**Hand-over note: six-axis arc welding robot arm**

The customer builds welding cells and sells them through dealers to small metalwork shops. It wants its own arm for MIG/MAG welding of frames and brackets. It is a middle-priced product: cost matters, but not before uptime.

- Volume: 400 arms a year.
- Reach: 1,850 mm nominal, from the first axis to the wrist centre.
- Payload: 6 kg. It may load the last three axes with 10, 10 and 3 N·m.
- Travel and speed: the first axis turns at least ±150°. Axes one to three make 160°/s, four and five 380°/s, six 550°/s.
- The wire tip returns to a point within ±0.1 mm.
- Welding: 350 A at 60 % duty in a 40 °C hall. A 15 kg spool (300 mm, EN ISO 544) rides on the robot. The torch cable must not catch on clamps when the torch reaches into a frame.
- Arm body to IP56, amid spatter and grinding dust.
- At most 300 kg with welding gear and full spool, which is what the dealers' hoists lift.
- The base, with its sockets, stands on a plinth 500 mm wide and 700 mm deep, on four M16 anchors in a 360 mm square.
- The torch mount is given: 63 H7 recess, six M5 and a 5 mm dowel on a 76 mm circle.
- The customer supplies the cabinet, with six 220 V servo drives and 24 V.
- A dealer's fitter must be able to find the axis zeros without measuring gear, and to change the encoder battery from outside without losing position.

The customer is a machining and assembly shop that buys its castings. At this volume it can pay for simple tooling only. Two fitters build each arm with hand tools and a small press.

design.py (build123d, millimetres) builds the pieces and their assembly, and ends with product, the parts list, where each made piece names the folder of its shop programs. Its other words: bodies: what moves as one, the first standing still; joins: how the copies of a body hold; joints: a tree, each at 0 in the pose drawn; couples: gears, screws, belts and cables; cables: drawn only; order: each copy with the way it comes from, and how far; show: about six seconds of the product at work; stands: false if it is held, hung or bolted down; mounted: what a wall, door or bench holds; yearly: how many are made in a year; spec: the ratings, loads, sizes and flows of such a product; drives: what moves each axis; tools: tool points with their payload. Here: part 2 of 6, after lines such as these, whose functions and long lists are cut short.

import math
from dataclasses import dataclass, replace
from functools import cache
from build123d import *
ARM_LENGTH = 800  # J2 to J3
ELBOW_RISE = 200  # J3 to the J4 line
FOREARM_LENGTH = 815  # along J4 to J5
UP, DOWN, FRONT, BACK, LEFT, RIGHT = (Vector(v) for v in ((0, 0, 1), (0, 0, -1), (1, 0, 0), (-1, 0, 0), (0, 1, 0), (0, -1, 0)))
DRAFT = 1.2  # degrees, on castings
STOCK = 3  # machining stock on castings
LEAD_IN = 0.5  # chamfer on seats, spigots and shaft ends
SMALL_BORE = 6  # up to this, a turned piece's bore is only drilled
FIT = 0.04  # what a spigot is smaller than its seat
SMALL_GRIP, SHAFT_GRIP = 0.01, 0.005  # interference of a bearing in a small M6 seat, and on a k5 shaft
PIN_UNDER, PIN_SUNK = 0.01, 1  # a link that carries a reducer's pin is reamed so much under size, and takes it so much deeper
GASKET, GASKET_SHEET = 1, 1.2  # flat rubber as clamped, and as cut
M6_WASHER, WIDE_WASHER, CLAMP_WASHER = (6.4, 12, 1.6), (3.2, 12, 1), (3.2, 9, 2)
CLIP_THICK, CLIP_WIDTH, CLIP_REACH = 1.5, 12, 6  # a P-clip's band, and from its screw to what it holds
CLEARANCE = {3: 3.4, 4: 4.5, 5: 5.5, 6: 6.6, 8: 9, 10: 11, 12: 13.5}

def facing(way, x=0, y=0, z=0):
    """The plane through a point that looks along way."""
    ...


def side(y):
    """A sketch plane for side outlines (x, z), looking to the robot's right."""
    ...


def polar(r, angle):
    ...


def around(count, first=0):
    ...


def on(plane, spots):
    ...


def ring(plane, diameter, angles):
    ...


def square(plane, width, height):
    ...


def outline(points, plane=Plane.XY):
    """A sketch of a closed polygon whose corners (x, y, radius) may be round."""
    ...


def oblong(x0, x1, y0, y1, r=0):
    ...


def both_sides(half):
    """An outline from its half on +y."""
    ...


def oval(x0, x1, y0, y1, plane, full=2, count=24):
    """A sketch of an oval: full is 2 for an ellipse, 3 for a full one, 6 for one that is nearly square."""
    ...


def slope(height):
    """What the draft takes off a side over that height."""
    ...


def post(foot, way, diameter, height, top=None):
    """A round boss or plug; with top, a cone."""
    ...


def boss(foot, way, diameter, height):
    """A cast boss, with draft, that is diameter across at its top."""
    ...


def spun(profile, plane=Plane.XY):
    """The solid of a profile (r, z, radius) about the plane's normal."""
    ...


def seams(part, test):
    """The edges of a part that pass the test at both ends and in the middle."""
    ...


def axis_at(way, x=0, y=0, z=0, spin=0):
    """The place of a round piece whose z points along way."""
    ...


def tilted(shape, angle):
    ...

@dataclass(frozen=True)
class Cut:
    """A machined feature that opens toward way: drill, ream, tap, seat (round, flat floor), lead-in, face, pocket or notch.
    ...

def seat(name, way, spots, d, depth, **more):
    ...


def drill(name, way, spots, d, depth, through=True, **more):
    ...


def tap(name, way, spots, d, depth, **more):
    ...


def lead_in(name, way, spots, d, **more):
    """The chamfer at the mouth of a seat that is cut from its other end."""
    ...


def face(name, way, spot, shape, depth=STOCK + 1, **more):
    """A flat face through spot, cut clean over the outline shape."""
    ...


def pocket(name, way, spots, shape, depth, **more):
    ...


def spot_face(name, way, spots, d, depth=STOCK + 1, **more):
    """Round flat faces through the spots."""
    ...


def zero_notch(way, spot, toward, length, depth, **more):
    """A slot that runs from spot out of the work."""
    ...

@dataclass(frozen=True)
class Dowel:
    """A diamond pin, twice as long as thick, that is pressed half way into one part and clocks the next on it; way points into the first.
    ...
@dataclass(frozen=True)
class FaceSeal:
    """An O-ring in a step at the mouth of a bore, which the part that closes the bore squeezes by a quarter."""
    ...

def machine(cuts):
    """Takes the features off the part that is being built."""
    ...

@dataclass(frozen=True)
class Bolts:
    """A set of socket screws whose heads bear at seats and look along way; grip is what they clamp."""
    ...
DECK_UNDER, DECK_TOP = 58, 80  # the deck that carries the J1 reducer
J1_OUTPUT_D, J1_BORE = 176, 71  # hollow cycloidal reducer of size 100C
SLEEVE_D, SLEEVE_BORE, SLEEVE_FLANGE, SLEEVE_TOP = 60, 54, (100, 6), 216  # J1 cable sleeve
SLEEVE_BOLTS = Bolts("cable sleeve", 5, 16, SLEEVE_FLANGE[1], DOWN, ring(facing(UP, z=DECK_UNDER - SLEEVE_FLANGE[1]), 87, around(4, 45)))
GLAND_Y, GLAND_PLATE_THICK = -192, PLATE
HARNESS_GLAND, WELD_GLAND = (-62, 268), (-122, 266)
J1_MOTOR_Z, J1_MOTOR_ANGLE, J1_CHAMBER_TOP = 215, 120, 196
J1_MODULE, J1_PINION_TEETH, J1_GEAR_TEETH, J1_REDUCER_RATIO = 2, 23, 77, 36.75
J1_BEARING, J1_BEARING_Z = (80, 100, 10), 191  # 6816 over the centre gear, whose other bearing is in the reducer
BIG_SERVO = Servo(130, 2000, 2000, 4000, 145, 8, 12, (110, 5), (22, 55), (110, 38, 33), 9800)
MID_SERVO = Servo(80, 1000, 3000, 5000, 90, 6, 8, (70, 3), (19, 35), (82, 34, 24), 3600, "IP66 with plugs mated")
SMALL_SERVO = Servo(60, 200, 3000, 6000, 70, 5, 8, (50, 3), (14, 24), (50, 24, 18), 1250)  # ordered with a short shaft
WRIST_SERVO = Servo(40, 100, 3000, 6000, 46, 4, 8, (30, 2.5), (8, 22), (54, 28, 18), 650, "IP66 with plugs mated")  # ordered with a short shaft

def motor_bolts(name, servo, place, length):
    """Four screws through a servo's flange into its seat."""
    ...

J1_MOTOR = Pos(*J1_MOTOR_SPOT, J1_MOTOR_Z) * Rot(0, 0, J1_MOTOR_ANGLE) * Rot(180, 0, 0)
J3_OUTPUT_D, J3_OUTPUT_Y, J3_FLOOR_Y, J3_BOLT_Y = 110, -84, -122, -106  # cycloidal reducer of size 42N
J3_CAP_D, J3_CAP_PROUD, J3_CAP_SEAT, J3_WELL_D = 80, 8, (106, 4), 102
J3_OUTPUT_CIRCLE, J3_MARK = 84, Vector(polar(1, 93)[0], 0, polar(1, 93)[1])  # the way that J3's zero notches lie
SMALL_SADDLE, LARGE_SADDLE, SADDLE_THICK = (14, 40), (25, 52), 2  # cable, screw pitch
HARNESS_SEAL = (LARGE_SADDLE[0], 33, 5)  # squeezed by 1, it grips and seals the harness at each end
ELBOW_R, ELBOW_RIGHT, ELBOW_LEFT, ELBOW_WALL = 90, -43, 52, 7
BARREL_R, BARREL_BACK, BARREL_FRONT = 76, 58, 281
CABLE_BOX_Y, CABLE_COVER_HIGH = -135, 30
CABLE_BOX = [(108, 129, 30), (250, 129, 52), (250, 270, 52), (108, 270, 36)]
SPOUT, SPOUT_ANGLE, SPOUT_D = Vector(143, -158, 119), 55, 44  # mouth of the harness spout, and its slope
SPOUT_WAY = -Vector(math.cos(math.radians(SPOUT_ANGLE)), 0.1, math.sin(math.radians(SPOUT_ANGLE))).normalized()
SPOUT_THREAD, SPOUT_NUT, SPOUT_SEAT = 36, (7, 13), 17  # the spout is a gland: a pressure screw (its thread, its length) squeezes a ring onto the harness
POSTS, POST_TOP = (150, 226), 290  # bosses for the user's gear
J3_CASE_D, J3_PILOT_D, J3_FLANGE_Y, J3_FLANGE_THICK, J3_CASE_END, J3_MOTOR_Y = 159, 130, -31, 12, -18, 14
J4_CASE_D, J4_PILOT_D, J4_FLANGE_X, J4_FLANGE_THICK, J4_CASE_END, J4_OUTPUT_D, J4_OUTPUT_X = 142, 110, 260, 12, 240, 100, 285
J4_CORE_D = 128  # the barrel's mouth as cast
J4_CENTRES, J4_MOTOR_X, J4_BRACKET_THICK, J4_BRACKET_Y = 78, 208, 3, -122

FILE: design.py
J4_SHIM = (5, 10, 1)  # shims under the motor bracket set the J4 belt's tension
J4_TUBE_D, J4_TUBE_BORE, GLUE_GAP = 50, 45, 0.1
REAR_COVER_THICK, REAR_BORE, WEDGE_Y = 8, 112, -64
FEEDER_BRACKET_THICK = 4
J3_LEADS = [(196, 122), (172, 100)]  # glands for the J3 motor's leads on the left side
USER_PORTS = [(-116, 224), (-116, 192)]  # y, z of the glands for gas hose and feeder lead in the back of the cable box

J3_MOTOR = axis_at(RIGHT, y=J3_MOTOR_Y, spin=180)
J3_MOTOR_BOLTS = motor_bolts("J3 motor", MID_SERVO, J3_MOTOR, 16)
J3_MOTOR_SEAL = FaceSeal(LEFT, J3_MOTOR.position, MID_SERVO.pilot[0], 1.5)
REAR_SEAL = FaceSeal(BACK, Vector(BARREL_BACK, 0, ELBOW_RISE), REAR_BORE, 2)
J3_CASE_BOLTS = Bolts("J3 case", 6, 25, J3_FLANGE_THICK, RIGHT, ring(side(J3_FLANGE_Y - J3_FLANGE_THICK), 147, around(16, 11.25)))
J4_CASE_BOLTS = Bolts("J4 case", 5, 25, J4_FLANGE_THICK, FRONT, ring(facing(FRONT, J4_FLANGE_X + J4_FLANGE_THICK, 0, ELBOW_RISE), 132, around(12, 15)))
REAR_COVER_BOLTS = Bolts("rear cover", 4, 12, 4, BACK, ring(facing(FRONT, BARREL_BACK - 4, 0, ELBOW_RISE), 132, around(6)))
CABLE_COVER_BOLTS = Bolts("cable cover", 5, 16, 6, RIGHT, on(side(CABLE_BOX_Y - 6), [(148, 263), (202, 263), (242, 228), (242, 168), (208, 137), (116, 162)]))
J4_BRACKET_BOLTS = Bolts("J4 motor bracket", 5, 12, J4_BRACKET_THICK + J4_SHIM[2], RIGHT, on(side(J4_BRACKET_Y - J4_BRACKET_THICK), [(186, ELBOW_RISE - 48), (186, ELBOW_RISE + 48)]))
FEEDER_BRACKET_BOLTS = Bolts("feeder bracket", 6, 16, FEEDER_BRACKET_THICK, LEFT, ring(side(ELBOW_LEFT + FEEDER_BRACKET_THICK), 156, (135, 162, 189)))
J3_GREASE = ring(side(J3_MOTOR_Y), 100, (270, 90))  # inlet and outlet
J3_DRAIN = Vector(0, -10, -ELBOW_R - 2)  # old grease leaves the reducer's room through the cheek's rim
J3_DRAIN_CUTS = [drill("J3 grease drain", DOWN, J3_DRAIN, 12.5, 32, False, point=118), tap("drain plug", DOWN, J3_DRAIN, 14, 16, pitch=1.5)]
HAND_HOLE_AT, HAND_HOLE_PAD, HAND_HOLE_THICK = axis_at(LEFT, 134, ELBOW_LEFT + 10, 58, spin=-48), (64, 36), 4  # the J3 motor's leads are drawn to their glands through this hole
HAND_HOLE_SHAPE = oblong(-HAND_HOLE_PAD[0] / 2, HAND_HOLE_PAD[0] / 2, -HAND_HOLE_PAD[1] / 2, HAND_HOLE_PAD[1] / 2, 7)
HAND_HOLE_BOLTS = Bolts("hand hole cover", 4, 12, HAND_HOLE_THICK, UP, square(facing(UP, z=HAND_HOLE_THICK), HAND_HOLE_PAD[0] - 14, HAND_HOLE_PAD[1] - 14)).placed(HAND_HOLE_AT)


def elbow_outline(y, inset, flare=0):
    """The cheek from the side; flare carries its front on into the barrel."""
    r, front = ELBOW_R + 1 - inset, 238 - 1.3 * inset
    neck = [(front - 12, 116, 70), (front + flare, 134, 10)] if flare else [(front, 130)]
    return outline([(-r, -r, r), (0.45 * r, -r, r), *neck, (front + flare, 190), (100 + inset, 190), (100 + inset, 130 - inset, 30), (66 + inset / 2, r, 30), (-r, r, r)], side(y))


def cable_box_outline(y, inset, back=0):
    x, z = (sum(c[k] for c in CABLE_BOX) / 4 for k in (0, 1))
    return outline([(u - math.copysign(inset, u - x) + back * (u < x), v - math.copysign(inset, v - z), max(r - inset / 2, 4)) for u, v, r in CABLE_BOX], side(y))


def chute(inset):
    """The slanted cable way from the box down into the cheek."""
    rows = [(-122 + inset, 160, 202, 218, 133, 14), (-30, 126, 182, 222, 66, 24)]  # y, back, end of the floor, front, floor, radius
    return [outline([(x0 + inset, z + 1.2 * inset, r - inset), (x1 - inset / 2, z + 1.2 * inset, r - inset), (x2 - inset, z + 1.4 * (x2 - x1) + inset / 2, 20), (x2 - inset, 172), (x0 + inset, 172)], side(y))
            for y, x0, x1, x2, z, r in rows]


@cache
def elbow_skin():
    with BuildPart() as skin:
        loft([elbow_outline(y, slope(y), 30) for y in (ELBOW_RIGHT, 0, ELBOW_LEFT)], ruled=True)
        fillet(seams(skin, lambda p: abs(p.Y) > 40), 8)
        loft(chute(0))
        fillet(seams(skin, lambda p: abs(p.Y - ELBOW_RIGHT) < 0.01 and 125 < p.X < 225 and 60 < p.Z < 171), 8)
        with BuildPart() as barrel:
            add(post((BARREL_BACK - STOCK, 0, ELBOW_RISE), FRONT, 2 * BARREL_R, BARREL_FRONT - BARREL_BACK + 2 * STOCK))
            extrude(cable_box_outline(CABLE_BOX_Y - STOCK, 0), -CABLE_BOX_Y - 5, dir=LEFT, taper=-DRAFT)
            fillet(seams(barrel, lambda p: abs(math.hypot(p.Y, p.Z - ELBOW_RISE) - BARREL_R) < 0.02 and BARREL_BACK < p.X < BARREL_FRONT), 8)
        for x in POSTS:
            for way in (LEFT, RIGHT):
                loft([outline(oblong(x - w, x + w, 240, POST_TOP + w - 10, 5), side(way.Y * y)) for y, w in ((0, 11.2), (52, 10))])
        extrude(outline(HAND_HOLE_SHAPE, Plane(HAND_HOLE_AT).offset(STOCK)), 15, dir=RIGHT, taper=-DRAFT)
        for angle, reach in ((0, 40), (101, 26)):
            wedge = [(82, 0, 2), (86 + reach, 0, 2), (96, 26 if angle == 0 else -24, 2), (80, 22 if angle == 0 else -20, 2)]
            extrude(outline(tilted(wedge, angle), side(WEDGE_Y)), -WEDGE_Y, dir=LEFT, taper=-DRAFT)
    return skin.part


@cache
def elbow_rooms():
    """The cores: barrel, cable box and cheek in one, and the J3 reducer's room."""
    inner, pilot = BARREL_R - ELBOW_WALL, J4_PILOT_D / 2 - STOCK
    with BuildPart() as room:
        extrude(elbow_outline(ELBOW_RIGHT + ELBOW_WALL, ELBOW_WALL + 1), ELBOW_LEFT - ELBOW_RIGHT - 2 * ELBOW_WALL, dir=LEFT)
        add(post((0, -60, 0), LEFT, 2 * ELBOW_R - 4, 130), mode=Mode.SUBTRACT)
        extrude(outline([(-120, -120), (120, -120), (120, 0), (30, 120), (-120, 120)], side(0)), 70, both=True, mode=Mode.SUBTRACT)
        add(spun([(0, BARREL_BACK - 35), (REAR_BORE / 2 - STOCK, BARREL_BACK - 35), (REAR_BORE / 2 - STOCK, BARREL_BACK + 14), (inner, BARREL_BACK + 20, 4), (inner, J4_CASE_END - 4, 4), (pilot, J4_CASE_END),
                  (pilot, J4_FLANGE_X + STOCK), (J4_CORE_D / 2, J4_FLANGE_X + STOCK), (J4_CORE_D / 2, BARREL_FRONT + 35), (0, BARREL_FRONT + 35)], facing(FRONT, z=ELBOW_RISE)))
        with BuildPart():
            extrude(cable_box_outline(CABLE_BOX_Y - 35, ELBOW_WALL), 125, dir=LEFT)
            extrude(outline(oblong(J4_CASE_END - 3, 260, 100, 300), side(-72)), 40, dir=LEFT, mode=Mode.SUBTRACT)
            add([post(s + RIGHT * 40, LEFT, 14, 72) for s in CABLE_COVER_BOLTS.seats], mode=Mode.SUBTRACT)
            for s, way in zip(J4_BRACKET_BOLTS.seats, (-1, 1)):
                extrude(outline(oblong(s.X - 10, s.X + 10, *sorted((s.Z - 9 * way, s.Z + 30 * way)), 6), side(J4_BRACKET_Y - 1)), 21, dir=LEFT, mode=Mode.SUBTRACT)
        loft(chute(ELBOW_WALL))
    pilot, motor = J3_PILOT_D / 2 - STOCK, MID_SERVO.pilot[0] / 2 - STOCK
    reducer = spun([(0, ELBOW_RIGHT - 30), (pilot, ELBOW_RIGHT - 30), (pilot, -4, 6), (motor, -4), (motor, J3_MOTOR_Y + STOCK), (62, J3_MOTOR_Y + STOCK), (66, ELBOW_LEFT + 30), (0, ELBOW_LEFT + 30)], facing(LEFT))
    return room.part, reducer


ELBOW_CUTS = [
    face("cable box rim", RIGHT, (177, CABLE_BOX_Y, 197), oblong(-145, 145, -100, 100)),
    seat("J3 flange seat", RIGHT, (0, ELBOW_RIGHT - 1, 0), J3_CASE_D + 1, J3_FLANGE_THICK + 1, cored=J3_PILOT_D - 2 * STOCK, reach=25),
    seat("J3 reducer spigot", RIGHT, (0, J3_FLANGE_Y, 0), J3_PILOT_D, J3_CASE_END + 2 - J3_FLANGE_Y, cored=J3_PILOT_D - 2 * STOCK, fit=True, reach=35),
    seat("J3 motor spigot", RIGHT, (0, -4, 0), MID_SERVO.pilot[0], J3_MOTOR_Y + STOCK + 4, cored=MID_SERVO.pilot[0] - 2 * STOCK, fit=True, through=True, reach=45),
    spot_face("J4 bracket pads", RIGHT, J4_BRACKET_BOLTS.at(J4_BRACKET_BOLTS.grip), 30, STOCK, reach=15),
    J3_CASE_BOLTS.tapped(reach=35), CABLE_COVER_BOLTS.tapped(), J4_BRACKET_BOLTS.tapped(reach=15),
    spot_face("J3 motor seat", LEFT, (0, J3_MOTOR_Y, 0), 122, cored=MID_SERVO.pilot[0] - 2 * STOCK, reach=40),
    J3_MOTOR_SEAL.step(cored=MID_SERVO.pilot[0] - 2 * STOCK, reach=40),
    lead_in("J3 motor spigot", LEFT, J3_MOTOR_SEAL.floor, MID_SERVO.pilot[0], reach=41),
    J3_MOTOR_BOLTS.tapped(reach=38), FEEDER_BRACKET_BOLTS.tapped(),
    spot_face("hand hole pad", LEFT, HAND_HOLE_AT.position, HAND_HOLE_PAD[0] + 10),
    seat("hand hole", LEFT, HAND_HOLE_AT.position, HAND_HOLE_PAD[1] - 10, HAND_HOLE_AT.position.Y - ELBOW_LEFT + ELBOW_WALL, through=True),
    HAND_HOLE_BOLTS.tapped(),
    tap("J3 grease ports", LEFT, J3_GREASE, 10, J3_MOTOR_Y + 4, through=True, pitch=1, reach=42),
    tap("J3 lead glands", LEFT, [(x, ELBOW_LEFT, z) for x, z in J3_LEADS], 12, ELBOW_WALL, through=True, pitch=1.5, reach=30),
    spot_face("barrel front", FRONT, (BARREL_FRONT, 0, ELBOW_RISE), 2 * BARREL_R + 8, STOCK + 2, cored=J4_CORE_D),
    seat("J4 flange seat", FRONT, (BARREL_FRONT, 0, ELBOW_RISE), J4_CASE_D + 1, BARREL_FRONT - J4_FLANGE_X, cored=J4_PILOT_D - 2 * STOCK),
    seat("J4 reducer spigot", FRONT, (J4_FLANGE_X, 0, ELBOW_RISE), J4_PILOT_D, J4_FLANGE_X - J4_CASE_END + 2, cored=J4_PILOT_D - 2 * STOCK, fit=True, through=True, reach=22),
    J4_CASE_BOLTS.tapped(reach=22),
    zero_notch(FRONT, (BARREL_FRONT, 0, ELBOW_RISE + BARREL_R), UP, 6, 8),
    zero_notch(RIGHT, J3_MARK * 80 + LEFT * (WEDGE_Y - 1), J3_MARK, 30, 5),
    spot_face("barrel back", BACK, (BARREL_BACK, 0, ELBOW_RISE), 2 * BARREL_R + 8, STOCK + 2, cored=REAR_BORE - 2 * STOCK, reach=92),
    REAR_SEAL.step(cored=REAR_BORE - 2 * STOCK),
    seat("rear cover spigot", BACK, REAR_SEAL.floor, REAR_BORE, 16 - REAR_SEAL.depth, cored=REAR_BORE - 2 * STOCK, fit=True, through=True),
    REAR_COVER_BOLTS.tapped(),
    tap("holes for the user's gear", UP, [(x, y, POST_TOP + 1) for x in POSTS for y in (-38, 38)], 6, 12),
    tap("user glands", BACK, [(CABLE_BOX[0][0] - 2, y, z) for y, z in USER_PORTS], 12, ELBOW_WALL + 4, through=True, pitch=1.5, reach=48),
]


def make_elbow():
    with BuildPart() as elbow:
        add(elbow_skin())
        add(elbow_rooms(), mode=Mode.SUBTRACT)
        machine(ELBOW_CUTS + J3_DRAIN_CUTS)
    return elbow.part


def cable_cover_dome(wall, first):
    rows = [(first, 0), (8, 0.6), (18, 4), (25, 11), (29, 19), (CABLE_COVER_HIGH, 26)]
    return [cable_box_outline(CABLE_BOX_Y - high + wall * (high > 10) * high / CABLE_COVER_HIGH, inset + wall, max(high - 4, 0) * 0.55) for high, inset in rows]


@cache
def cable_cover_skin():
    with BuildPart() as skin:
        loft(cable_cover_dome(0, -STOCK))
        with BuildPart():
            add(post(SPOUT, -SPOUT_WAY, SPOUT_D, 76, SPOUT_D - 12))
            extrude(outline(oblong(0, 300, 0, 300), side(CABLE_BOX_Y + STOCK)), 30, dir=LEFT, mode=Mode.SUBTRACT)
    return skin.part


@cache
def cable_cover_rooms():
    with BuildPart() as room:
        loft(cable_cover_dome(5, -STOCK - 1))
        add([post(s + LEFT * 12, RIGHT, 17, 40) for s in CABLE_COVER_BOLTS.seats], mode=Mode.SUBTRACT)
        add(post(SPOUT, -SPOUT_WAY, SPOUT_D - 1, SPOUT_SEAT + 4, SPOUT_D - 4), mode=Mode.SUBTRACT)
        add(post(SPOUT + SPOUT_WAY * 14, -SPOUT_WAY, 28, 78, 26))
    return room.part


CABLE_COVER_CUTS = [
    face("rim", LEFT, (177, CABLE_BOX_Y - GASKET, 190), oblong(-145, 145, -110, 110), STOCK + GASKET + 1),
    CABLE_COVER_BOLTS.notched(25, (90, 85, 10, -10, -78, 180)), CABLE_COVER_BOLTS.clear(reach=26),
]
SPOUT_TAP = tap("spout thread", SPOUT_WAY, SPOUT, SPOUT_THREAD, SPOUT_NUT[0] + 3, pitch=1.5)
SPOUT_BORES = [seat("bore for the thread", SPOUT_WAY, SPOUT + SPOUT_WAY, SPOUT_TAP.tap_drill, SPOUT_NUT[1] + 1, cored=26),
               seat("seat of the sealing ring", SPOUT_WAY, SPOUT - SPOUT_WAY * SPOUT_NUT[1], HARNESS_SEAL[1], SPOUT_SEAT - SPOUT_NUT[1], cored=26, reach=SPOUT_NUT[1])]


def make_cable_cover():
    with BuildPart() as cover:
        add(cable_cover_skin())
        add(cable_cover_rooms(), mode=Mode.SUBTRACT)
        machine([*CABLE_COVER_CUTS, *SPOUT_BORES, replace(SPOUT_TAP, through=True)])
    return cover.part


# ================================================================ forearm: J4 along x, J5 at FOREARM_LENGTH
ROOT_X, ROOT_FLOOR_X, TIP_R = BARREL_FRONT + 1, 297, 55
ROOT_BORE, ROOT_RING = 58, (94, 5)  # the guide tube's steel flange, on which the J4 screws bear
BEAM_PAD = [(622, 72), (658, 72), (658, 88, 3), (622, 91, 3)]

FORK_GAP, BAY_GAP, POCKET_Y, SEAM_Y, COVER_Y, FOREARM_WALL = 58, 50, 64, 81, 93, 5  # each but the wall from the middle
BEAM = [(323, 18), (326, 55), (334, 75), (356, 84), (405, 88), (470, 90), (575, 86), (690, 76), (770, 63), (815, TIP_R + 1), (846, 45), (866, 21), (869, -10), (856, -37), (832, -52), (802, -54),
        (760, -45), (690, -31), (580, -25), (470, -30), (405, -38), (360, -44), (336, -40), (326, -18)]  # outline of the side covers
TRUNK = [(ROOT_X - STOCK, 76, -76, 76), (304, 76, -76, 76), (345, 75, -74, 72), (410, 70, -61, 58), (520, 55, -20, 40)]  # x, half width, bottom, top
ROOF_END, ROOF_UNDER = 540, 80
COVER_SCREWS = [(338, 72), (452, 85), (573, 81), (692, 71), (797, 54), (864, -14), (775, -44), (692, -26.5), (576, -20), (459, -26), (340, -36)]
COVER_NOTCHES = (125, 90, 86, 83, 80, -15, -102, -97, -90, -84, -115)
J5_MOTOR_SPOT, J6_MOTOR_SPOT, TENSION_PLATE_THICK, TENSION_PLATE = (478, 47), (412, 47), 3, (84, 50)
J5_CASE_D, J5_PILOT_D, J5_FLANGE_THICK, J5_OUTPUT_D, J5_OUTPUT_Y, J5_HUB = 80, 62, 6, 44, -40, (84, -45)  # strain wave reducer of size 17
J5_BEARING, J5_BEARING_Y, J5_CORE_D = (60, 75, 7), 62, 56  # 6712
J5_SPRING, J5_SPRING_FREE = (68, 74, 1.5), 3  # the bearing's outer ring slides in its seat, against a wave spring
J5_BOSS_Y = J5_BEARING_Y + J5_BEARING[2]
GUARD_THICK, GUARD_LENGTH, GUARD_HIGH = 3, 135, 34  # the tray under the motor bay, and its flanges
GUARD_Y, GUARD_SEAT_Y, GUARD_BUSH_D, GUARD_COLLAR = BAY_GAP - 2, POCKET_Y - 1, 6, (9, 2)  # it hangs on four bushes, clear of the cast walls
GUARD_AT = Pos(385, 0, -46) * Rot(0, -7, 0)

J4_OUTPUT_BOLTS = Bolts("J4 output", 6, 30, ROOT_FLOOR_X + ROOT_RING[1] - J4_OUTPUT_X, FRONT, ring(facing(FRONT, ROOT_FLOOR_X + ROOT_RING[1]), 80, around(8, 22.5)))
J4_DOWEL = Dowel(5, FRONT, Vector(J4_OUTPUT_X, 0, 40), sunk=PIN_SUNK)  # pressed into the bare forearm, over an anvil on the tube flange's seat; its head slips into the reducer
COVER_BOLTS = {way.Y: Bolts("side cover", 4, 16, 5 + GASKET, way, on(side(way.Y * (SEAM_Y + GASKET + 5)), COVER_SCREWS)) for way in (LEFT, RIGHT)}
J5_MOTOR = axis_at(RIGHT, J5_MOTOR_SPOT[0], -POCKET_Y, J5_MOTOR_SPOT[1])
J6_MOTOR = axis_at(LEFT, J6_MOTOR_SPOT[0], POCKET_Y, J6_MOTOR_SPOT[1], spin=180)
TENSION_BOLTS = Bolts("tension plate", 4, 10, TENSION_PLATE_THICK, UP, square(facing(UP, z=TENSION_PLATE_THICK), 66, 30))
J5_CASE_BOLTS = Bolts("J5 case", 4, 16, J5_FLANGE_THICK, RIGHT, ring(facing(RIGHT, FOREARM_LENGTH, -POCKET_Y - J5_FLANGE_THICK), 71, around(6, 30)))
GUARD_BOLTS = {way.Y: Bolts("motor guard", 3, 20, GUARD_SEAT_Y + GUARD_COLLAR[1] - GUARD_Y, way, on(side(way.Y * (GUARD_SEAT_Y + GUARD_COLLAR[1])), [(18, 30), (GUARD_LENGTH - 18, 30)])).placed(GUARD_AT)
               for way in (LEFT, RIGHT)}


def beam_outline(y, inset=0, crown=0):
    """The side outline, drawn in by inset; crown lifts its top and draws its back toward the root."""
    spots = []
    for before, here, after in zip([BEAM[-1], *BEAM[:-1]], BEAM, [*BEAM[1:], BEAM[0]]):
        a, b = Vector(here) - Vector(before), Vector(after) - Vector(here)
        along = (a / a.length ** 2 + b / b.length ** 2).normalized()
        out = Vector(-along.Y, along.X)
        spots.append(Vector(here) + out * (crown * (2.5 + 4 * max(out.Y, 0) * (here[0] < 780) + 18 * max(-out.X, 0) ** 2 * (here[0] < 400)) - inset))
    steps = [(b - a).length ** 0.8 for a, b in zip(map(Vector, BEAM), map(Vector, [*BEAM[1:], BEAM[0]]))]
    return side(y) * Face(Wire([Edge.make_spline(spots, periodic=True, parameters=[sum(steps[:k]) for k in range(len(steps) + 1)])]))


@cache
def forearm_skin():
    with BuildPart() as skin:
        loft([beam_outline(y, crown=c) for y, c in ((-SEAM_Y - STOCK, -0.05), (-48, 0.7), (0, 1), (48, 0.7), (SEAM_Y + STOCK, -0.05))])
        loft([oval(-w, w, z0, z1, facing(FRONT, x)) for x, w, z0, z1 in TRUNK])
        extrude(outline(BEAM_PAD, side(0)), SEAM_Y - 5, both=True, taper=DRAFT)
    return skin.part


@cache
def forearm_rooms():
    """The cores: the gap of the fork, and the belt room in each beam."""
    plan = both_sides([(322, 0, 34), (345, 44, 40), (376, BAY_GAP, 60), (530, BAY_GAP, 200), (620, FORK_GAP, 200), (910, FORK_GAP)])
    with BuildPart() as gap:
        extrude(outline(plan, facing(UP, z=-110)), 240, dir=UP)
        extrude(outline([(300, 56), (385, ROOF_UNDER, 40), (ROOF_END, ROOF_UNDER - 1, 5), (ROOF_END + 8, 140), (300, 140)], side(0)), 70, both=True, mode=Mode.SUBTRACT)
        add(spun([(0, ROOT_X - 35), (ROOT_BORE / 2 - STOCK, ROOT_X - 35), (ROOT_BORE / 2 - STOCK, ROOT_FLOOR_X + STOCK), (BAY_GAP + 1, ROOT_FLOOR_X + STOCK, 2), (BAY_GAP - 1, 400), (0, 400)], facing(FRONT)))
        add(post((FOREARM_LENGTH, J5_HUB[1], 0), RIGHT, J5_HUB[0], 20), mode=Mode.SUBTRACT)
        add(post((FOREARM_LENGTH, -POCKET_Y - 6, 0), LEFT, J5_CORE_D, 2 * POCKET_Y + 18))
    pockets = []
    for way, bolts in COVER_BOLTS.items():
        with BuildPart() as belt_room:
            extrude(beam_outline(way * (POCKET_Y + 2), FOREARM_WALL), 45, dir=bolts.way)
            add([post(s - bolts.way * 30, bolts.way, 12, 80) for s in bolts.seats], mode=Mode.SUBTRACT)
            if way > 0:
                add(boss((FOREARM_LENGTH, POCKET_Y, 0), LEFT, J5_BEARING[1] + 9, J5_BOSS_Y + STOCK - POCKET_Y), mode=Mode.SUBTRACT)
        pockets.append(belt_room.part)
    return gap.part, *pockets


def motor_bay_cuts(name, place, way):
    width, high = TENSION_PLATE
    return [pocket(f"{name} plate seat", way, place.position + way * STOCK, oblong(-width / 2 - 4, width / 2 + 4, -high / 2 - 1, high / 2 + 1, 5), STOCK, reach=18),
            pocket(f"{name} window", way, place.position, oblong(-26, 26, -22, 22, 5), POCKET_Y - BAY_GAP + 2, through=True, reach=20), TENSION_BOLTS.placed(place).tapped(reach=18)]


FOREARM_CUTS = [
    *(face("cover rim", way, (597, way.Y * SEAM_Y, 17), oblong(-345, 345, -100, 100)) for way in (LEFT, RIGHT)),
    *(b.tapped() for b in COVER_BOLTS.values()),
    *(cut for b in GUARD_BOLTS.values() for cut in (spot_face("guard bush seats", b.way, b.at(GUARD_COLLAR[1]), GUARD_COLLAR[0] + 1, reach=16),
                                                     drill("guard bush holes", b.way, b.at(GUARD_COLLAR[1]), GUARD_BUSH_D, GUARD_SEAT_Y - BAY_GAP + 1, reach=19))),
    *motor_bay_cuts("J5 motor", J5_MOTOR, RIGHT), *motor_bay_cuts("J6 motor", J6_MOTOR, LEFT),
    spot_face("J5 reducer face", RIGHT, (FOREARM_LENGTH, -POCKET_Y, 0), J5_CASE_D + 2, STOCK, cored=J5_CORE_D, reach=18),
    seat("J5 reducer spigot", RIGHT, (FOREARM_LENGTH, -POCKET_Y, 0), J5_PILOT_D, POCKET_Y + J5_HUB[1] + 1, cored=J5_CORE_D, fit=True, through=True, reach=18),
    J5_CASE_BOLTS.tapped(reach=18),
    spot_face("J5 bearing face", LEFT, (FOREARM_LENGTH, J5_BOSS_Y, 0), J5_BEARING[1] + 12, cored=J5_CORE_D, reach=12),
    seat("J5 bearing seat", LEFT, (FOREARM_LENGTH, J5_BOSS_Y, 0), J5_BEARING[1], J5_BEARING[2] + J5_SPRING[2], cored=J5_CORE_D, fit=True, reach=16),
    seat("J5 trunnion bore", LEFT, (FOREARM_LENGTH, J5_BEARING_Y - J5_SPRING[2], 0), J5_SPRING[0] - 2, 3.5, cored=J5_CORE_D, through=True, reach=22),
    zero_notch(UP, (FOREARM_LENGTH, J5_HUB[1] - 8, J5_HUB[0] / 2 + 1), LEFT, 12, 4, reach=22),
    spot_face("root face", BACK, (ROOT_X, 0, 0), 2 * BARREL_R + 8, STOCK + 2, cored=ROOT_BORE - 2 * STOCK),
    seat("J4 output spigot", BACK, (ROOT_X, 0, 0), J4_OUTPUT_D, J4_OUTPUT_X - ROOT_X, cored=ROOT_BORE - 2 * STOCK, fit=True),
    seat("guide tube bore", BACK, (J4_OUTPUT_X, 0, 0), ROOT_BORE, ROOT_FLOOR_X + STOCK - J4_OUTPUT_X + 1, cored=ROOT_BORE - 2 * STOCK, fit=True, through=True),
    Cut("back face", "seat of the tube flange", BACK, (Vector(ROOT_FLOOR_X, 0, 0),), ROOT_RING[0] + 2, 6, cored=ROOT_BORE, reach=ROOT_FLOOR_X - ROOT_X),
    J4_OUTPUT_BOLTS.clear(back=True), J4_DOWEL.press_hole(reach=4),
    zero_notch(BACK, (ROOT_X, 0, BARREL_R), UP, 6, 8),
]


def make_forearm():
    with BuildPart() as forearm:
        add(forearm_skin())
        add(forearm_rooms(), mode=Mode.SUBTRACT)
        machine(FOREARM_CUTS)
    return forearm.part


@cache
def side_cover_casting(way):
    """A side cover as cast, on the side y = way."""
    bolts = COVER_BOLTS[way]
    with BuildPart() as cover:
        loft([beam_outline(way * y, inset) for y, inset in ((SEAM_Y - 1, 0.3), (COVER_Y - 4, 0), (COVER_Y - 1.2, 1.3), (COVER_Y, 3.7))], ruled=True)
        with BuildPart(mode=Mode.SUBTRACT):
            loft([beam_outline(way * y, inset) for y, inset in ((SEAM_Y - 3, FOREARM_WALL - 0.5), (COVER_Y - 4, FOREARM_WALL + 0.5))])
            add([post(s - bolts.way * 9, bolts.way, 12.5, 13, 14) for s in bolts.seats], mode=Mode.SUBTRACT)
    return cover.part


def side_cover_cuts(way):
    bolts = COVER_BOLTS[way]
    return [face("rim", -bolts.way, (597, way * (SEAM_Y + GASKET), 17), oblong(-345, 345, -100, 100), STOCK), bolts.notched(7, [a if way < 0 else -a for a in COVER_NOTCHES]), drill("screw holes", -bolts.way, bolts.at(5), CLEARANCE[4], 6)]


def make_right_cover():
    with BuildPart() as cover:
        add(side_cover_casting(-1))
        machine(side_cover_cuts(-1))
    return cover.part


def make_left_cover():
    with BuildPart() as cover:
        add(make_right_cover())
        mirror(about=Plane.XZ, mode=Mode.REPLACE)
    return cover.part


# ================================================================ wrist: J5 along y, J6 along x
WRIST_R, WRIST_FRONT, WRIST_RIGHT, WRIST_LEFT, WRIST_SLOT = 54, 68, -42, 56, 20
J6_BORE = 44
LINER_SEAL, LINER_SEAL_X, LINER_COLLAR = (J6_BORE, 54, 5), 56, (48, 2)  # the seal shuts the J6 gear room from behind
J6_MODULE, J6_PINION_TEETH, J6_GEAR_TEETH, J6_GEAR_X = 0.8, 17, 85, (57, 65.5)
# The lay shaft runs in an eccentric sleeve. With the cap on, two set screws from below rock it on its flat and lock it: 20 degrees change the play by 0.05.
# The spur pair is set to 0.02 at its tightest place; run-out opens that to 0.05, which is 5 arcmin, or 0.05 each way at the wire's tip
J6_CLOSED, ECCENTRIC = 0.09, 0.2
J6_CENTRES = J6_MODULE * (J6_PINION_TEETH + J6_GEAR_TEETH) / 2 - J6_CLOSED
BEVEL_ROOM_D, BEVEL_CORE_D, BEVEL_FLOOR_Y = 40, 32, 22.5
SMALL_BEARING, LAY_BEARINGS_X = (8, 19, 6), (23.5, 49.5)  # 698
LAY_SLEEVE_D, LAY_SLEEVE_X, LAY_SHIM = 22, (22, 56), (16, 21.9, 0.5)  # the shim is picked to set the bevel gear's mounting distance
LAY_AXIS = Vector(LAY_SLEEVE_X[1], J6_CENTRES, -ECCENTRIC)  # of the sleeve's outside, at its front end
# Each clamp washer is a strap: its heel rests on the housing, its middle lies over a relief, and its toe presses the sleeve onto any shim
LAY_CLAMP_CIRCLE, LAY_CLAMP_ANGLES, LAY_RELIEF = 28, (-104, 104), (20.6, 12, 1)  # the reliefs' circle, diameter and depth
LAY_FLAT, ADJUSTER_X, ADJUSTER_PITCH, ADJUSTER_Z, ADJUSTER = 7, 37, 10, -22, (5, 16)
ADJUSTER_SPOTS = [Vector(ADJUSTER_X, J6_CENTRES + i * ADJUSTER_PITCH / 2, ADJUSTER_Z) for i in (-1, 1)]
J5_HUB_GAP = 4  # round the fork's hub, which stays as cast
J6_CAP_SPIGOT, J6_CAP_CIRCLE = 84, 95
J6_CAP_SEAT, J6_CAP_NOSE = 2, 1.8  # the spigot ends short of its seat's floor, on which only the clamp ring bears

J5_OUTPUT_BOLTS = Bolts("J5 output", 5, 16, 10, LEFT, ring(side(J5_OUTPUT_Y + 10), 27, around(6)))
J5_DOWEL = Dowel(5, LEFT, Vector(0, J5_OUTPUT_Y, 17), sunk=PIN_SUNK)  # pressed into the bare housing, over an anvil in the bolt well; its head slips into the reducer
LAY_BOLTS = Bolts("lay sleeve", 3, 10, CLAMP_WASHER[2], FRONT, ring(facing(FRONT, *LAY_AXIS).offset(CLAMP_WASHER[2]), LAY_CLAMP_CIRCLE, LAY_CLAMP_ANGLES))
TRUNNION_BOLTS = Bolts("trunnion", 4, 16, 9, LEFT, ring(side(WRIST_LEFT + 9), 49, (55, 125, 180, 235, 305)))
J6_CAP_BOLTS = Bolts("J6 cap", 4, 20, 12, FRONT, ring(facing(FRONT, WRIST_FRONT + 12), J6_CAP_CIRCLE, around(8, 22.5)))
J6_CAP_DOWEL = Dowel(4, BACK, Vector(WRIST_FRONT, -J6_CAP_CIRCLE / 2, 0))


@cache
def wrist_skin():
    with BuildPart() as skin:
        add(spun([(0, -36), (36, -36, 24), (WRIST_R, 14, 60), (WRIST_R, WRIST_FRONT + STOCK), (0, WRIST_FRONT + STOCK)], facing(FRONT)))
        add(boss((0, 20, 0), LEFT, 62, WRIST_LEFT + STOCK - 20))
        add(boss((0, -20, 0), RIGHT, 60, -WRIST_RIGHT + STOCK - 20))
        add(spun([(0, 14), (LAY_SLEEVE_D / 2 + 3.5, 14, 10), (LAY_SLEEVE_D / 2 + 3.5, WRIST_FRONT + STOCK), (0, WRIST_FRONT + STOCK)], facing(FRONT, y=J6_CENTRES)))
        extrude(outline(oblong(-7, 7, 20, J5_HUB[0] / 2, 2), side(WRIST_RIGHT - STOCK)), 22, dir=LEFT, taper=-DRAFT)
        add(post((0, WRIST_RIGHT - STOCK, 0), RIGHT, J5_HUB[0] + 2 * (J5_HUB_GAP - STOCK), 12, J5_HUB[0] + 2 * J5_HUB_GAP - STOCK), mode=Mode.SUBTRACT)
    return skin.part


@cache
def wrist_rooms():
    """The core: the slot in which the torch cable bends, the bore, and the room of the bevel gears."""
    with BuildPart() as room:
        extrude(outline(oblong(-65, 36, -WRIST_SLOT, WRIST_SLOT, 14), facing(UP)), 75, both=True)
        add(post((20, 0, 0), FRONT, J6_BORE - 2, WRIST_FRONT + 10))
        add(post((0, -WRIST_SLOT - 5, 0), LEFT, BEVEL_CORE_D + 1, 105, BEVEL_CORE_D - 1))
    return room.part


WRIST_CUTS = [
    spot_face("cap face", FRONT, (WRIST_FRONT, 0, 0), 2 * WRIST_R + 8, STOCK + 2, cored=J6_BORE - 2),
    seat("cap spigot", FRONT, (WRIST_FRONT, 0, 0), J6_CAP_SPIGOT, J6_CAP_SEAT, cored=J6_BORE - 2, fit=True),
    seat("gear room", FRONT, (WRIST_FRONT - J6_CAP_SEAT, 0, 0), 72, 10, cored=J6_BORE - 2),
    seat("liner seal seat", FRONT, (LINER_SEAL_X, 0, 0), LINER_SEAL[1], LINER_SEAL[2], cored=J6_BORE - 2, fit=True, reach=13),
    seat("liner bore", FRONT, (LINER_SEAL_X - LINER_SEAL[2], 0, 0), J6_BORE + 3, 16, cored=J6_BORE - 2, reach=18),
    spot_face("washer seats", FRONT, LAY_BOLTS.at(LAY_BOLTS.grip), CLAMP_WASHER[1] + 0.5, WRIST_FRONT + 1 - LAY_SLEEVE_X[1], cored=1),
    spot_face("washer reliefs", FRONT, ring(facing(FRONT, *LAY_AXIS).offset(-LAY_RELIEF[2]), LAY_RELIEF[0], LAY_CLAMP_ANGLES), LAY_RELIEF[1], WRIST_FRONT + 1 - LAY_SLEEVE_X[1] + LAY_RELIEF[2], cored=1),
    seat("lay sleeve bore", FRONT, (WRIST_FRONT, J6_CENTRES, -ECCENTRIC), LAY_SLEEVE_D, WRIST_FRONT - LAY_SLEEVE_X[0] + LAY_SHIM[2], fit=True),
    seat("way for the bevel gear's hub", FRONT, (LAY_SLEEVE_X[0] - LAY_SHIM[2], J6_CENTRES, 0), LAY_SHIM[0], 5, through=True, reach=48),
    J6_CAP_BOLTS.tapped(), LAY_BOLTS.tapped(reach=13), replace(J6_CAP_DOWEL, way=FRONT).hole(),
    spot_face("adjuster wells", DOWN, ADJUSTER_SPOTS, 8, 23, reach=10),
    tap("adjuster threads", DOWN, ADJUSTER_SPOTS, ADJUSTER[0], 14, through=True, reach=32),
    spot_face("trunnion face", LEFT, (0, WRIST_LEFT, 0), 68),
    seat("bevel gear room", LEFT, (0, WRIST_LEFT, 0), BEVEL_ROOM_D, WRIST_LEFT - BEVEL_FLOOR_Y, cored=BEVEL_CORE_D - 2, fit=True),
    seat("driver hole", LEFT, (0, BEVEL_FLOOR_Y, 0), BEVEL_ROOM_D - 2, BEVEL_FLOOR_Y - WRIST_SLOT + 1, cored=BEVEL_CORE_D - 2, through=True, reach=35),
    seat("J5 bolt well", LEFT, (0, -WRIST_SLOT + 1, 0), BEVEL_ROOM_D - 3, -WRIST_SLOT + 1 - J5_OUTPUT_Y - 10, reach=78),
    TRUNNION_BOLTS.tapped(),
    zero_notch(UP, (0, WRIST_RIGHT + 8, J5_HUB[0] / 2 + 2), RIGHT, 14, 5, reach=20),
    zero_notch(RIGHT, (WRIST_FRONT - 22, -WRIST_R - 1, 0), FRONT, 28, 3),
    spot_face("J5 hub face", RIGHT, (0, WRIST_RIGHT, 0), J5_HUB[0] + 2 * J5_HUB_GAP, WRIST_R + WRIST_RIGHT + 1),
    seat("J5 output spigot", RIGHT, (0, WRIST_RIGHT, 0), J5_OUTPUT_D, J5_OUTPUT_Y - WRIST_RIGHT, fit=True, reach=13),
    J5_OUTPUT_BOLTS.clear(back=True, reach=15), J5_DOWEL.press_hole(reach=15),
]


def make_wrist_housing():
    with BuildPart() as wrist:
        add(wrist_skin())
        add(wrist_rooms(), mode=Mode.SUBTRACT)
        machine(WRIST_CUTS)
    return wrist.part


# ================================================================ turned pieces: z is the axis
@dataclass(frozen=True)
class Turned:
    """A turned blank from z = 0: steps (diameter, up to z) outside and in the bore, with chamfered corners; flare widens the bore's two mouths,
    and noses are the lengths of 20 degree lead-ins on the two ends."""
    outside: tuple
    bore: tuple = ()
    chamfer: float = LEAD_IN
    flare: tuple = (0, 0)
    noses: tuple = (0, 0)

    @property
    def length(self):
        return self.outside[-1][1]

    def line(self, inside=False):
        """The profile (radius, z) from z = 0 to the far end."""
        steps, sign, points = self.bore if inside else self.outside, -1 if inside else 1, []
        for k, (d, z1) in enumerate(steps):
            z0, r = steps[k - 1][1] if k else 0, d / 2
            for z, neighbour, along in ((z0, k - 1, 1), (z1, k + 1, -1)):
                end = not 0 <= neighbour < len(steps)
                drop = 9 if end else sign * (d - steps[neighbour][0]) / 2
                c = inside and end and self.flare[along < 0] or (min(self.chamfer, drop / 2) if drop > 0.3 and d > SMALL_BORE * inside else 0)
                nose = end and not inside and self.noses[along < 0]
                c = round(nose * math.tan(math.radians(20)), 2) or c
                points += [(r - sign * c, z), (r, z + along * (nose or c))][::along] if c else [(r, z)]
        return points

    def section(self):
        return outline(self.line() + (self.line(True)[::-1] or [(0, self.length), (0, 0)]), Plane.XZ)


@dataclass(frozen=True)
class Teeth:
    """Involute teeth of 20 degrees from z0 to z1; one tooth points to +x."""
    module: float
    count: int
    z0: float = 0
    z1: float = 0

    @property
    def outside(self):
        return self.module * (self.count + 2)

    @property
    def backlash(self):
        return round(0.06 * self.module, 2)

    def sketch(self, z=0):
        pitch, pressure = self.module * self.count / 2, math.radians(20)
        base, root, tip = pitch * math.cos(pressure), pitch - 1.25 * self.module, pitch + self.module
        def half(r):
            a = math.acos(min(base / r, 1))
            return math.degrees((math.pi * self.module - 2 * self.backlash) / (4 * pitch) + math.tan(pressure) - pressure - math.tan(a) + a)
        low, step, edges = max(base, root), 360 / self.count, []
        for a in around(self.count):
            def spot(r, way, centre=a):
                return Vector(*polar(r, centre + way * half(r)), z)
            radii = (low, (2 * low + 1.5 * tip) / 3.5, tip)
            edges += [Edge.make_three_point_arc(*(spot(r, -1) for r in radii)), Edge.make_line(spot(tip, -1), spot(tip, 1)), Edge.make_three_point_arc(*(spot(r, 1) for r in radii[::-1]))]
            floor = [spot(low, 1), *([spot(root, 1), spot(root, -1, a + step)] if low > root else []), spot(low, -1, a + step)]
            edges += [Edge.make_line(p, q) for p, q in zip(floor, floor[1:])]
        return Face(Wire(edges))

    def gaps(self):
        return Solid.extrude(Face(Wire.make_circle(self.outside / 2 + 1, Plane.XY.offset(self.z0)), [self.sketch(self.z0).outer_wire()]), UP * (self.z1 - self.z0))


def groove_floor(pilot, cord):
    return round(pilot - 1.6 * cord)


def groove(pilot, cord, z):
    """The section of a groove on a spigot, in which an O-ring is squeezed by a sixth to a quarter."""
    return oblong(groove_floor(pilot, cord) / 2, pilot / 2, z - 0.675 * cord, z + 0.675 * cord)


def keyway(width, top, length):
    """A keyway toward +x, up to top from the axis."""
    return Solid.extrude(outline(oblong(0, top, -width / 2, width / 2)), UP * length)


def set_screw_hole(size, hub, bore, z, way=FRONT, reach=0):
    return tap("set screw hole", way, way * (hub / 2) + UP * z, size, (hub - bore) / 2 + 0.6, through=True, reach=reach)


# ---- J1 cable sleeve
SLEEVE_AT = Pos(0, 0, DECK_UNDER - SLEEVE_FLANGE[1])
SLEEVE_LENGTH = SLEEVE_TOP - SLEEVE_AT.position.Z
SLEEVE = Turned((SLEEVE_FLANGE, (J1_BORE - FIT, 44), (SLEEVE_D, SLEEVE_LENGTH)), ((SLEEVE_BORE, SLEEVE_LENGTH),), 1)
SLEEVE_SEAL = (J1_BORE, 2, 36)  # bore, cord and z of the O-ring that shuts the J1 grease room from below
SLEEVE_CUTS = [SLEEVE_BOLTS.within(SLEEVE_AT).clear()]
BUSH_COLLAR = 5  # a plastic bush in each mouth keeps the cables off the steel
SLEEVE_BUSH = Turned(((SLEEVE_D + 6, BUSH_COLLAR), (SLEEVE_BORE + 0.09, 30)), ((50, 30),), flare=(6, 0))
SLEEVE_BUSHES = (SLEEVE_AT * Pos(0, 0, -BUSH_COLLAR), axis_at(DOWN, z=SLEEVE_TOP + BUSH_COLLAR))


def make_cable_sleeve():
    with BuildPart() as sleeve:
        revolve(SLEEVE.section(), Axis.Z)
        revolve(outline(groove(*SLEEVE_SEAL), Plane.XZ), Axis.Z, mode=Mode.SUBTRACT)
        machine(SLEEVE_CUTS)
    return sleeve.part


def make_sleeve_bush():
    with BuildPart() as bush:
        revolve(SLEEVE_BUSH.section(), Axis.Z)
    return bush.part


# ---- J1 gear pair
J1_GEAR_Z, J1_GEAR_WIDTH, J1_GEAR_BORE = 168, 22, 72
CENTRE_GEAR_AT = Pos(0, 0, J1_GEAR_Z) * Rot(0, 0, J1_MOTOR_ANGLE)
CENTRE_GEAR_TEETH = Teeth(J1_MODULE, J1_GEAR_TEETH, 0, J1_GEAR_WIDTH)
CENTRE_HUB = (J1_BEARING[0] + 2 * SHAFT_GRIP, J1_BEARING_Z + J1_BEARING[2] - J1_GEAR_Z)
CENTRE_GEAR = Turned(((CENTRE_GEAR_TEETH.outside, J1_GEAR_WIDTH), (J1_BEARING[0] + 4, J1_BEARING_Z - J1_GEAR_Z), CENTRE_HUB), ((J1_GEAR_BORE, CENTRE_HUB[1]),))
CENTRE_GEAR_BOLTS = Bolts("centre gear", 6, 25, J1_GEAR_WIDTH - 7, UP, ring(facing(UP, z=J1_GEAR_WIDTH - 7), 98, around(6)))
CENTRE_GEAR_CUTS = [CENTRE_GEAR_BOLTS.sunk(7, reach=12), CENTRE_GEAR_BOLTS.clear(reach=19)]
PINION_AT, PINION_HUB = J1_MOTOR * Pos(0, 0, 7), (40, 16)
PINION_TEETH = Teeth(J1_MODULE, J1_PINION_TEETH, PINION_HUB[1], 41)
PINION = Turned((PINION_HUB, (PINION_TEETH.outside, PINION_TEETH.z1)), ((BIG_SERVO.shaft[0], PINION_TEETH.z1),))
KEYS = {22: (6, 13.5), 19: (6, 12)}  # DIN 6885 key of a shaft: width, top from the axis
PINION_KEYWAY = (KEYS[22][0], KEYS[22][1] + 0.3)
PINION_CUTS = [set_screw_hole(6, PINION_HUB[0], BIG_SERVO.shaft[0], 8, reach=6)]


def make_centre_gear():
    with BuildPart() as gear:
        revolve(CENTRE_GEAR.section(), Axis.Z)
        machine(CENTRE_GEAR_CUTS)
        add(CENTRE_GEAR_TEETH.gaps(), mode=Mode.SUBTRACT)
    return gear.part


def make_j1_pinion():
    with BuildPart() as pinion:
        revolve(PINION.section(), Axis.Z)
        add(keyway(*PINION_KEYWAY, PINION.length), mode=Mode.SUBTRACT)
        machine(PINION_CUTS)
        add(PINION_TEETH.gaps(), mode=Mode.SUBTRACT)
    return pinion.part


# ---- cap over the J3 bolts
HUB_CAP_AT = axis_at(LEFT, 0, J3_FLOOR_Y - J3_CAP_PROUD, ARM_LENGTH)
HUB_CAP = Turned(((J3_CAP_D, J3_CAP_PROUD), (J3_CAP_SEAT[0] + 0.07, J3_CAP_PROUD + J3_CAP_SEAT[1])), (), 0.6)


def make_hub_cap():
    with BuildPart() as cap:
        revolve(HUB_CAP.section(), Axis.Z)
    return cap.part


# ---- gland for the harness
HARNESS_D, WELD_CABLE_D = LARGE_SADDLE[0], SMALL_SADDLE[0]
BUNDLE_D, WELD_RISER_D = 18, 18  # the arm's leads, and the welding lead, inside base and turret
HARNESS_GLAND_AT = axis_at(RIGHT, HARNESS_GLAND[0], GLAND_Y - GLAND_PLATE_THICK, HARNESS_GLAND[1])
HARNESS_GLAND_BLANK = Turned(((60, 5), (38, 12)), ((HARNESS_SEAL[1], HARNESS_SEAL[2] - 1), (HARNESS_D + 0.5, 12)), 1)
HARNESS_GLAND_BOLTS = Bolts("harness gland", 4, 10, 5, UP, ring(facing(UP, z=5), 49, around(4, 10)))
HARNESS_GLAND_CUTS = [HARNESS_GLAND_BOLTS.clear(reach=7)]


def make_harness_gland():
    with BuildPart() as gland:
        revolve(HARNESS_GLAND_BLANK.section(), Axis.Z)
        machine(HARNESS_GLAND_CUTS)
    return gland.part


# ---- pulleys for HTD 3M belts
BELT_PITCH, BELT_BACK, GROOVE_D, GROOVE_DEPTH, PULLEY_FLANGE = 3, 1.3, 2, 1.25, 1.5
PULLEY_KEY, PULLEY_KEY_TOP, PULLEY_WELL = (2, 6), 4.8, 1.5  # DIN 6885 key of an 8 shaft, its top from the axis, and the well of the washer
PULLEY_KEYWAY = (PULLEY_KEY[0], PULLEY_KEY_TOP + 0.2)


@dataclass(frozen=True)
class Pulley:
    """Hub, flange and teeth in a row from z = 0; spigot: a step for a flange ring.
    It has set screws of size screw, or else a key and a screw in the shaft's end."""
    count: int
    bore: float
    hub: tuple
    width: float
    screw: int = 0
    spigot: float = 0
    ways: tuple = (FRONT,)

    @property
    def outside(self):
        return round(self.count * BELT_PITCH / math.pi - 0.76, 2)

    @property
    def flange(self):
        return max(math.ceil(self.outside + 4), self.hub[0] + 2)

    @property
    def teeth(self):
        return self.hub[1] + PULLEY_FLANGE, self.hub[1] + PULLEY_FLANGE + self.width

    @property
    def blank(self):
        steps = [self.hub, (self.flange, self.teeth[0]), (self.outside, self.teeth[1])] + [(self.spigot, self.teeth[1] + PULLEY_FLANGE)] * bool(self.spigot)
        end = steps[-1][1]
        return Turned(tuple(steps), ((self.bore, end),) if self.screw else ((self.bore, end - PULLEY_WELL), (WIDE_WASHER[1] + 0.5, end)), 0.3)

    @property
    def screw_z(self):
        return self.hub[1] / 2

    @property
    def cuts(self):
        return [set_screw_hole(self.screw, self.hub[0], self.bore, self.screw_z, way, (self.flange - self.hub[0]) / 2) for way in self.ways if self.screw]

    @property
    def shaft_end(self):
        """Where a keyed pulley's shaft ends, short of the washer."""
        return self.teeth[1] - PULLEY_WELL - 0.5

    @property
    def end_screw(self):
        return Bolts("pulley", 3, 8, WIDE_WASHER[2] + 0.5, UP, (UP * (self.shaft_end + 0.5 + WIDE_WASHER[2]),))

    @property
    def key(self):
        return axis_at(FRONT, PULLEY_KEY_TOP - PULLEY_KEY[0], 0, self.shaft_end - 0.5 - PULLEY_KEY[1] / 2)

    def shaft_cuts(self, z):
        """Keyway and thread of the shaft, on which the pulley begins at z."""
        width, length = PULLEY_KEY
        return [pocket("keyway", FRONT, self.key.position + Vector(width, 0, z), oblong(-width / 2, width / 2, -length / 2, length / 2, width / 2), width), self.end_screw.placed(Pos(0, 0, z)).tapped()]

    def screws(self, place, length, flat=0.5):
        return [place * axis_at(way, *(way * (self.bore / 2 - flat + length) + UP * self.screw_z)) for way in self.ways]


RING_BORE = 11.5
J4_INPUT_D = 62
J4_PULLEY = Pulley(90, J4_INPUT_D, (76, 7), 10, 4, ways=(FRONT, LEFT))
J4_MOTOR_PULLEY = Pulley(60, SMALL_SERVO.shaft[0], (28, 7), 10, 4)
WRIST_MOTOR_PULLEY = Pulley(20, WRIST_SERVO.shaft[0], (20, 7.5), 7, 3, spigot=RING_BORE + 0.05)
J5_PULLEY = Pulley(20, 8, (16, 6), 7)
J6_PULLEY = Pulley(80, 8, (14, 0.5), 7)
PULLEY_RING = Turned(((WRIST_MOTOR_PULLEY.flange, PULLEY_FLANGE),), ((RING_BORE, PULLEY_FLANGE),), 0.1)
WRIST_BELT_Y, J4_BELT_X = 78, 221  # where the teeth begin
J4_MOTOR = axis_at(FRONT, J4_MOTOR_X, -J4_CENTRES, ELBOW_RISE, spin=-90)
J4_MOTOR_PULLEY_AT = J4_MOTOR * Pos(0, 0, J4_BELT_X - J4_MOTOR_X - J4_MOTOR_PULLEY.teeth[0])
J4_PULLEY_AT = axis_at(BACK, J4_BELT_X + J4_PULLEY.teeth[1], 0, ELBOW_RISE)
MOTOR_PULLEY_AT = Pos(0, 0, WRIST_BELT_Y - POCKET_Y - WRIST_MOTOR_PULLEY.teeth[0])
J5_PULLEY_AT = axis_at(RIGHT, FOREARM_LENGTH, J5_PULLEY.teeth[0] - WRIST_BELT_Y)
J6_PULLEY_AT = axis_at(LEFT, y=WRIST_BELT_Y - J6_PULLEY.teeth[0], spin=90)

def make_pulley(pulley):
    with BuildPart() as wheel:
        revolve(pulley.blank.section(), Axis.Z)
        with BuildSketch(Plane.XY.offset(pulley.teeth[0])):
            with PolarLocations(pulley.outside / 2 - GROOVE_DEPTH + 2, pulley.count):
                SlotOverall(4, GROOVE_D)
        extrude(amount=pulley.width, mode=Mode.SUBTRACT)
        machine(pulley.cuts)
        if not pulley.screw:
            add(keyway(*PULLEY_KEYWAY, pulley.teeth[1]), mode=Mode.SUBTRACT)
    return wheel.part


def make_j4_pulley():
    return make_pulley(J4_PULLEY)


def make_j4_motor_pulley():
    return make_pulley(J4_MOTOR_PULLEY)


def make_wrist_motor_pulley():
    return make_pulley(WRIST_MOTOR_PULLEY)


def make_j5_pulley():
    return make_pulley(J5_PULLEY)


def make_j6_pulley():
    return make_pulley(J6_PULLEY)


def make_pulley_ring():
    with BuildPart() as flange:
        revolve(PULLEY_RING.section(), Axis.Z)
    return flange.part


# ---- J4 guide tube, its flange and the rear cover
J4_SEAL, J4_BUSH = (J4_TUBE_D, 62, 7), (J4_TUBE_D + 0.08, 55, 8)  # the tube's rear end runs in the bush
REAR_COVER_AT, REAR_COVER_LENGTH = axis_at(FRONT, BARREL_BACK - REAR_COVER_THICK, 0, ELBOW_RISE), 19
REAR_COVER = Turned(((2 * BARREL_R - 1, REAR_COVER_THICK), (REAR_BORE - 4 * FIT, REAR_COVER_LENGTH)), ((J4_SEAL[1], J4_SEAL[2] + 1), (J4_BUSH[1], J4_SEAL[2] + 1 + J4_BUSH[2]), (J4_TUBE_D + 2, REAR_COVER_LENGTH)), 1)
COIL_CLIP_D, COIL_CLIP_AT = 12, REAR_COVER_AT * Pos(0, 35, REAR_COVER_LENGTH) * Rot(0, 0, 90)  # holds the fixed end of the wrist leads' coil
CLIP_BOLTS = Bolts("clip", 4, 8, CLIP_THICK, UP, (UP * CLIP_THICK,))
REAR_COVER_CUTS = [*(b for bolts in [REAR_COVER_BOLTS.within(REAR_COVER_AT)] for b in (bolts.sunk(REAR_COVER_THICK - bolts.grip), bolts.clear(reach=4))), CLIP_BOLTS.placed(COIL_CLIP_AT).within(REAR_COVER_AT).tapped()]
TUBE_PILOT, TUBE_SOCKET = 11, 20
TUBE_FLANGE_AT = axis_at(FRONT, ROOT_FLOOR_X - TUBE_PILOT)
TUBE_HUB_D, TUBE_COLLAR = 67, 3
TUBE_FLANGE = Turned(((ROOT_BORE - FIT, TUBE_PILOT), (ROOT_RING[0], TUBE_PILOT + ROOT_RING[1]), (TUBE_HUB_D, TUBE_SOCKET + 4)), ((J4_TUBE_D + GLUE_GAP, TUBE_SOCKET), (J4_TUBE_BORE, TUBE_SOCKET + 4)), flare=(0, 1))
TUBE_MOUTH_X = TUBE_FLANGE_AT.position.X + TUBE_FLANGE.length
TUBE_LINER_BOLTS = Bolts("tube liner", 3, 8, TUBE_COLLAR, FRONT, ring(facing(FRONT, TUBE_MOUTH_X + TUBE_COLLAR), 59, around(2)))
TUBE_FLANGE_CUTS = [replace(J4_OUTPUT_BOLTS, grip=ROOT_RING[1]).within(TUBE_FLANGE_AT).clear(reach=8), TUBE_LINER_BOLTS.within(TUBE_FLANGE_AT).tapped()]
GUIDE_TUBE_AT = axis_at(FRONT, BARREL_BACK - REAR_COVER_THICK - 2)
GUIDE_TUBE_LENGTH = TUBE_FLANGE_AT.position.X + TUBE_SOCKET - GUIDE_TUBE_AT.position.X
# The tube is glued into its flange between centres. The wrist leads are potted in their window with silicone, which is left out
GUIDE_TUBE = Turned(((J4_TUBE_D, GUIDE_TUBE_LENGTH),), ((J4_TUBE_BORE, GUIDE_TUBE_LENGTH),), noses=(3, 1.5))  # turned all along, for bush, seal and socket
WINDOW_X = (118, 178)
GUIDE_TUBE_CUTS = [pocket("window for the wrist leads", LEFT, (0, J4_TUBE_D / 2, -GUIDE_TUBE_AT.position.X), oblong(-11, 11, -WINDOW_X[1], -WINDOW_X[0], 6), 8)]
# A liner turns with the tube and divides it: the torch cable slides in its bore, and the wrist leads lie still in a groove in its top.
# At the front they climb a ramp, away from the torch cable, and are clipped to it.
TORCH_WAY_D, TORCH_WAY_Z, TORCH_WAY_MOUTH, TUBE_LINER_D = 35, -3.2, 41, J4_TUBE_BORE - 0.6
GROOVE_WIDTH, GROOVE_Z, RAMP_ANGLE, RAMP_LENGTH, RAMP_THICK, RAMP_Y = 13, 15.8, 30, 40, 7, (-8, 19)
RAMP_AT = Pos(TUBE_MOUTH_X + 14, 0, GROOVE_Z) * Rot(0, -RAMP_ANGLE, 0)
RAMP_CLIP_AT = RAMP_AT * Pos(RAMP_LENGTH - 9, COIL_CLIP_D / 2 + CLIP_REACH, 0) * Rot(0, 0, -90)
RAMP_INSERT = (CLIP_BOLTS.d, CLIP_BOLTS.d + 1, 6)  # heat-set: thread, hole and length


def make_rear_cover():
    with BuildPart() as cover:
        revolve(REAR_COVER.section(), Axis.Z)
        machine(REAR_COVER_CUTS)
    return cover.part


def make_tube_flange():
    with BuildPart() as flange:
        revolve(TUBE_FLANGE.section(), Axis.Z)
        machine(TUBE_FLANGE_CUTS)
    return flange.part


def make_guide_tube():
    with BuildPart() as tube:
        revolve(GUIDE_TUBE.section(), Axis.Z)
        machine(GUIDE_TUBE_CUTS)
    return tube.part
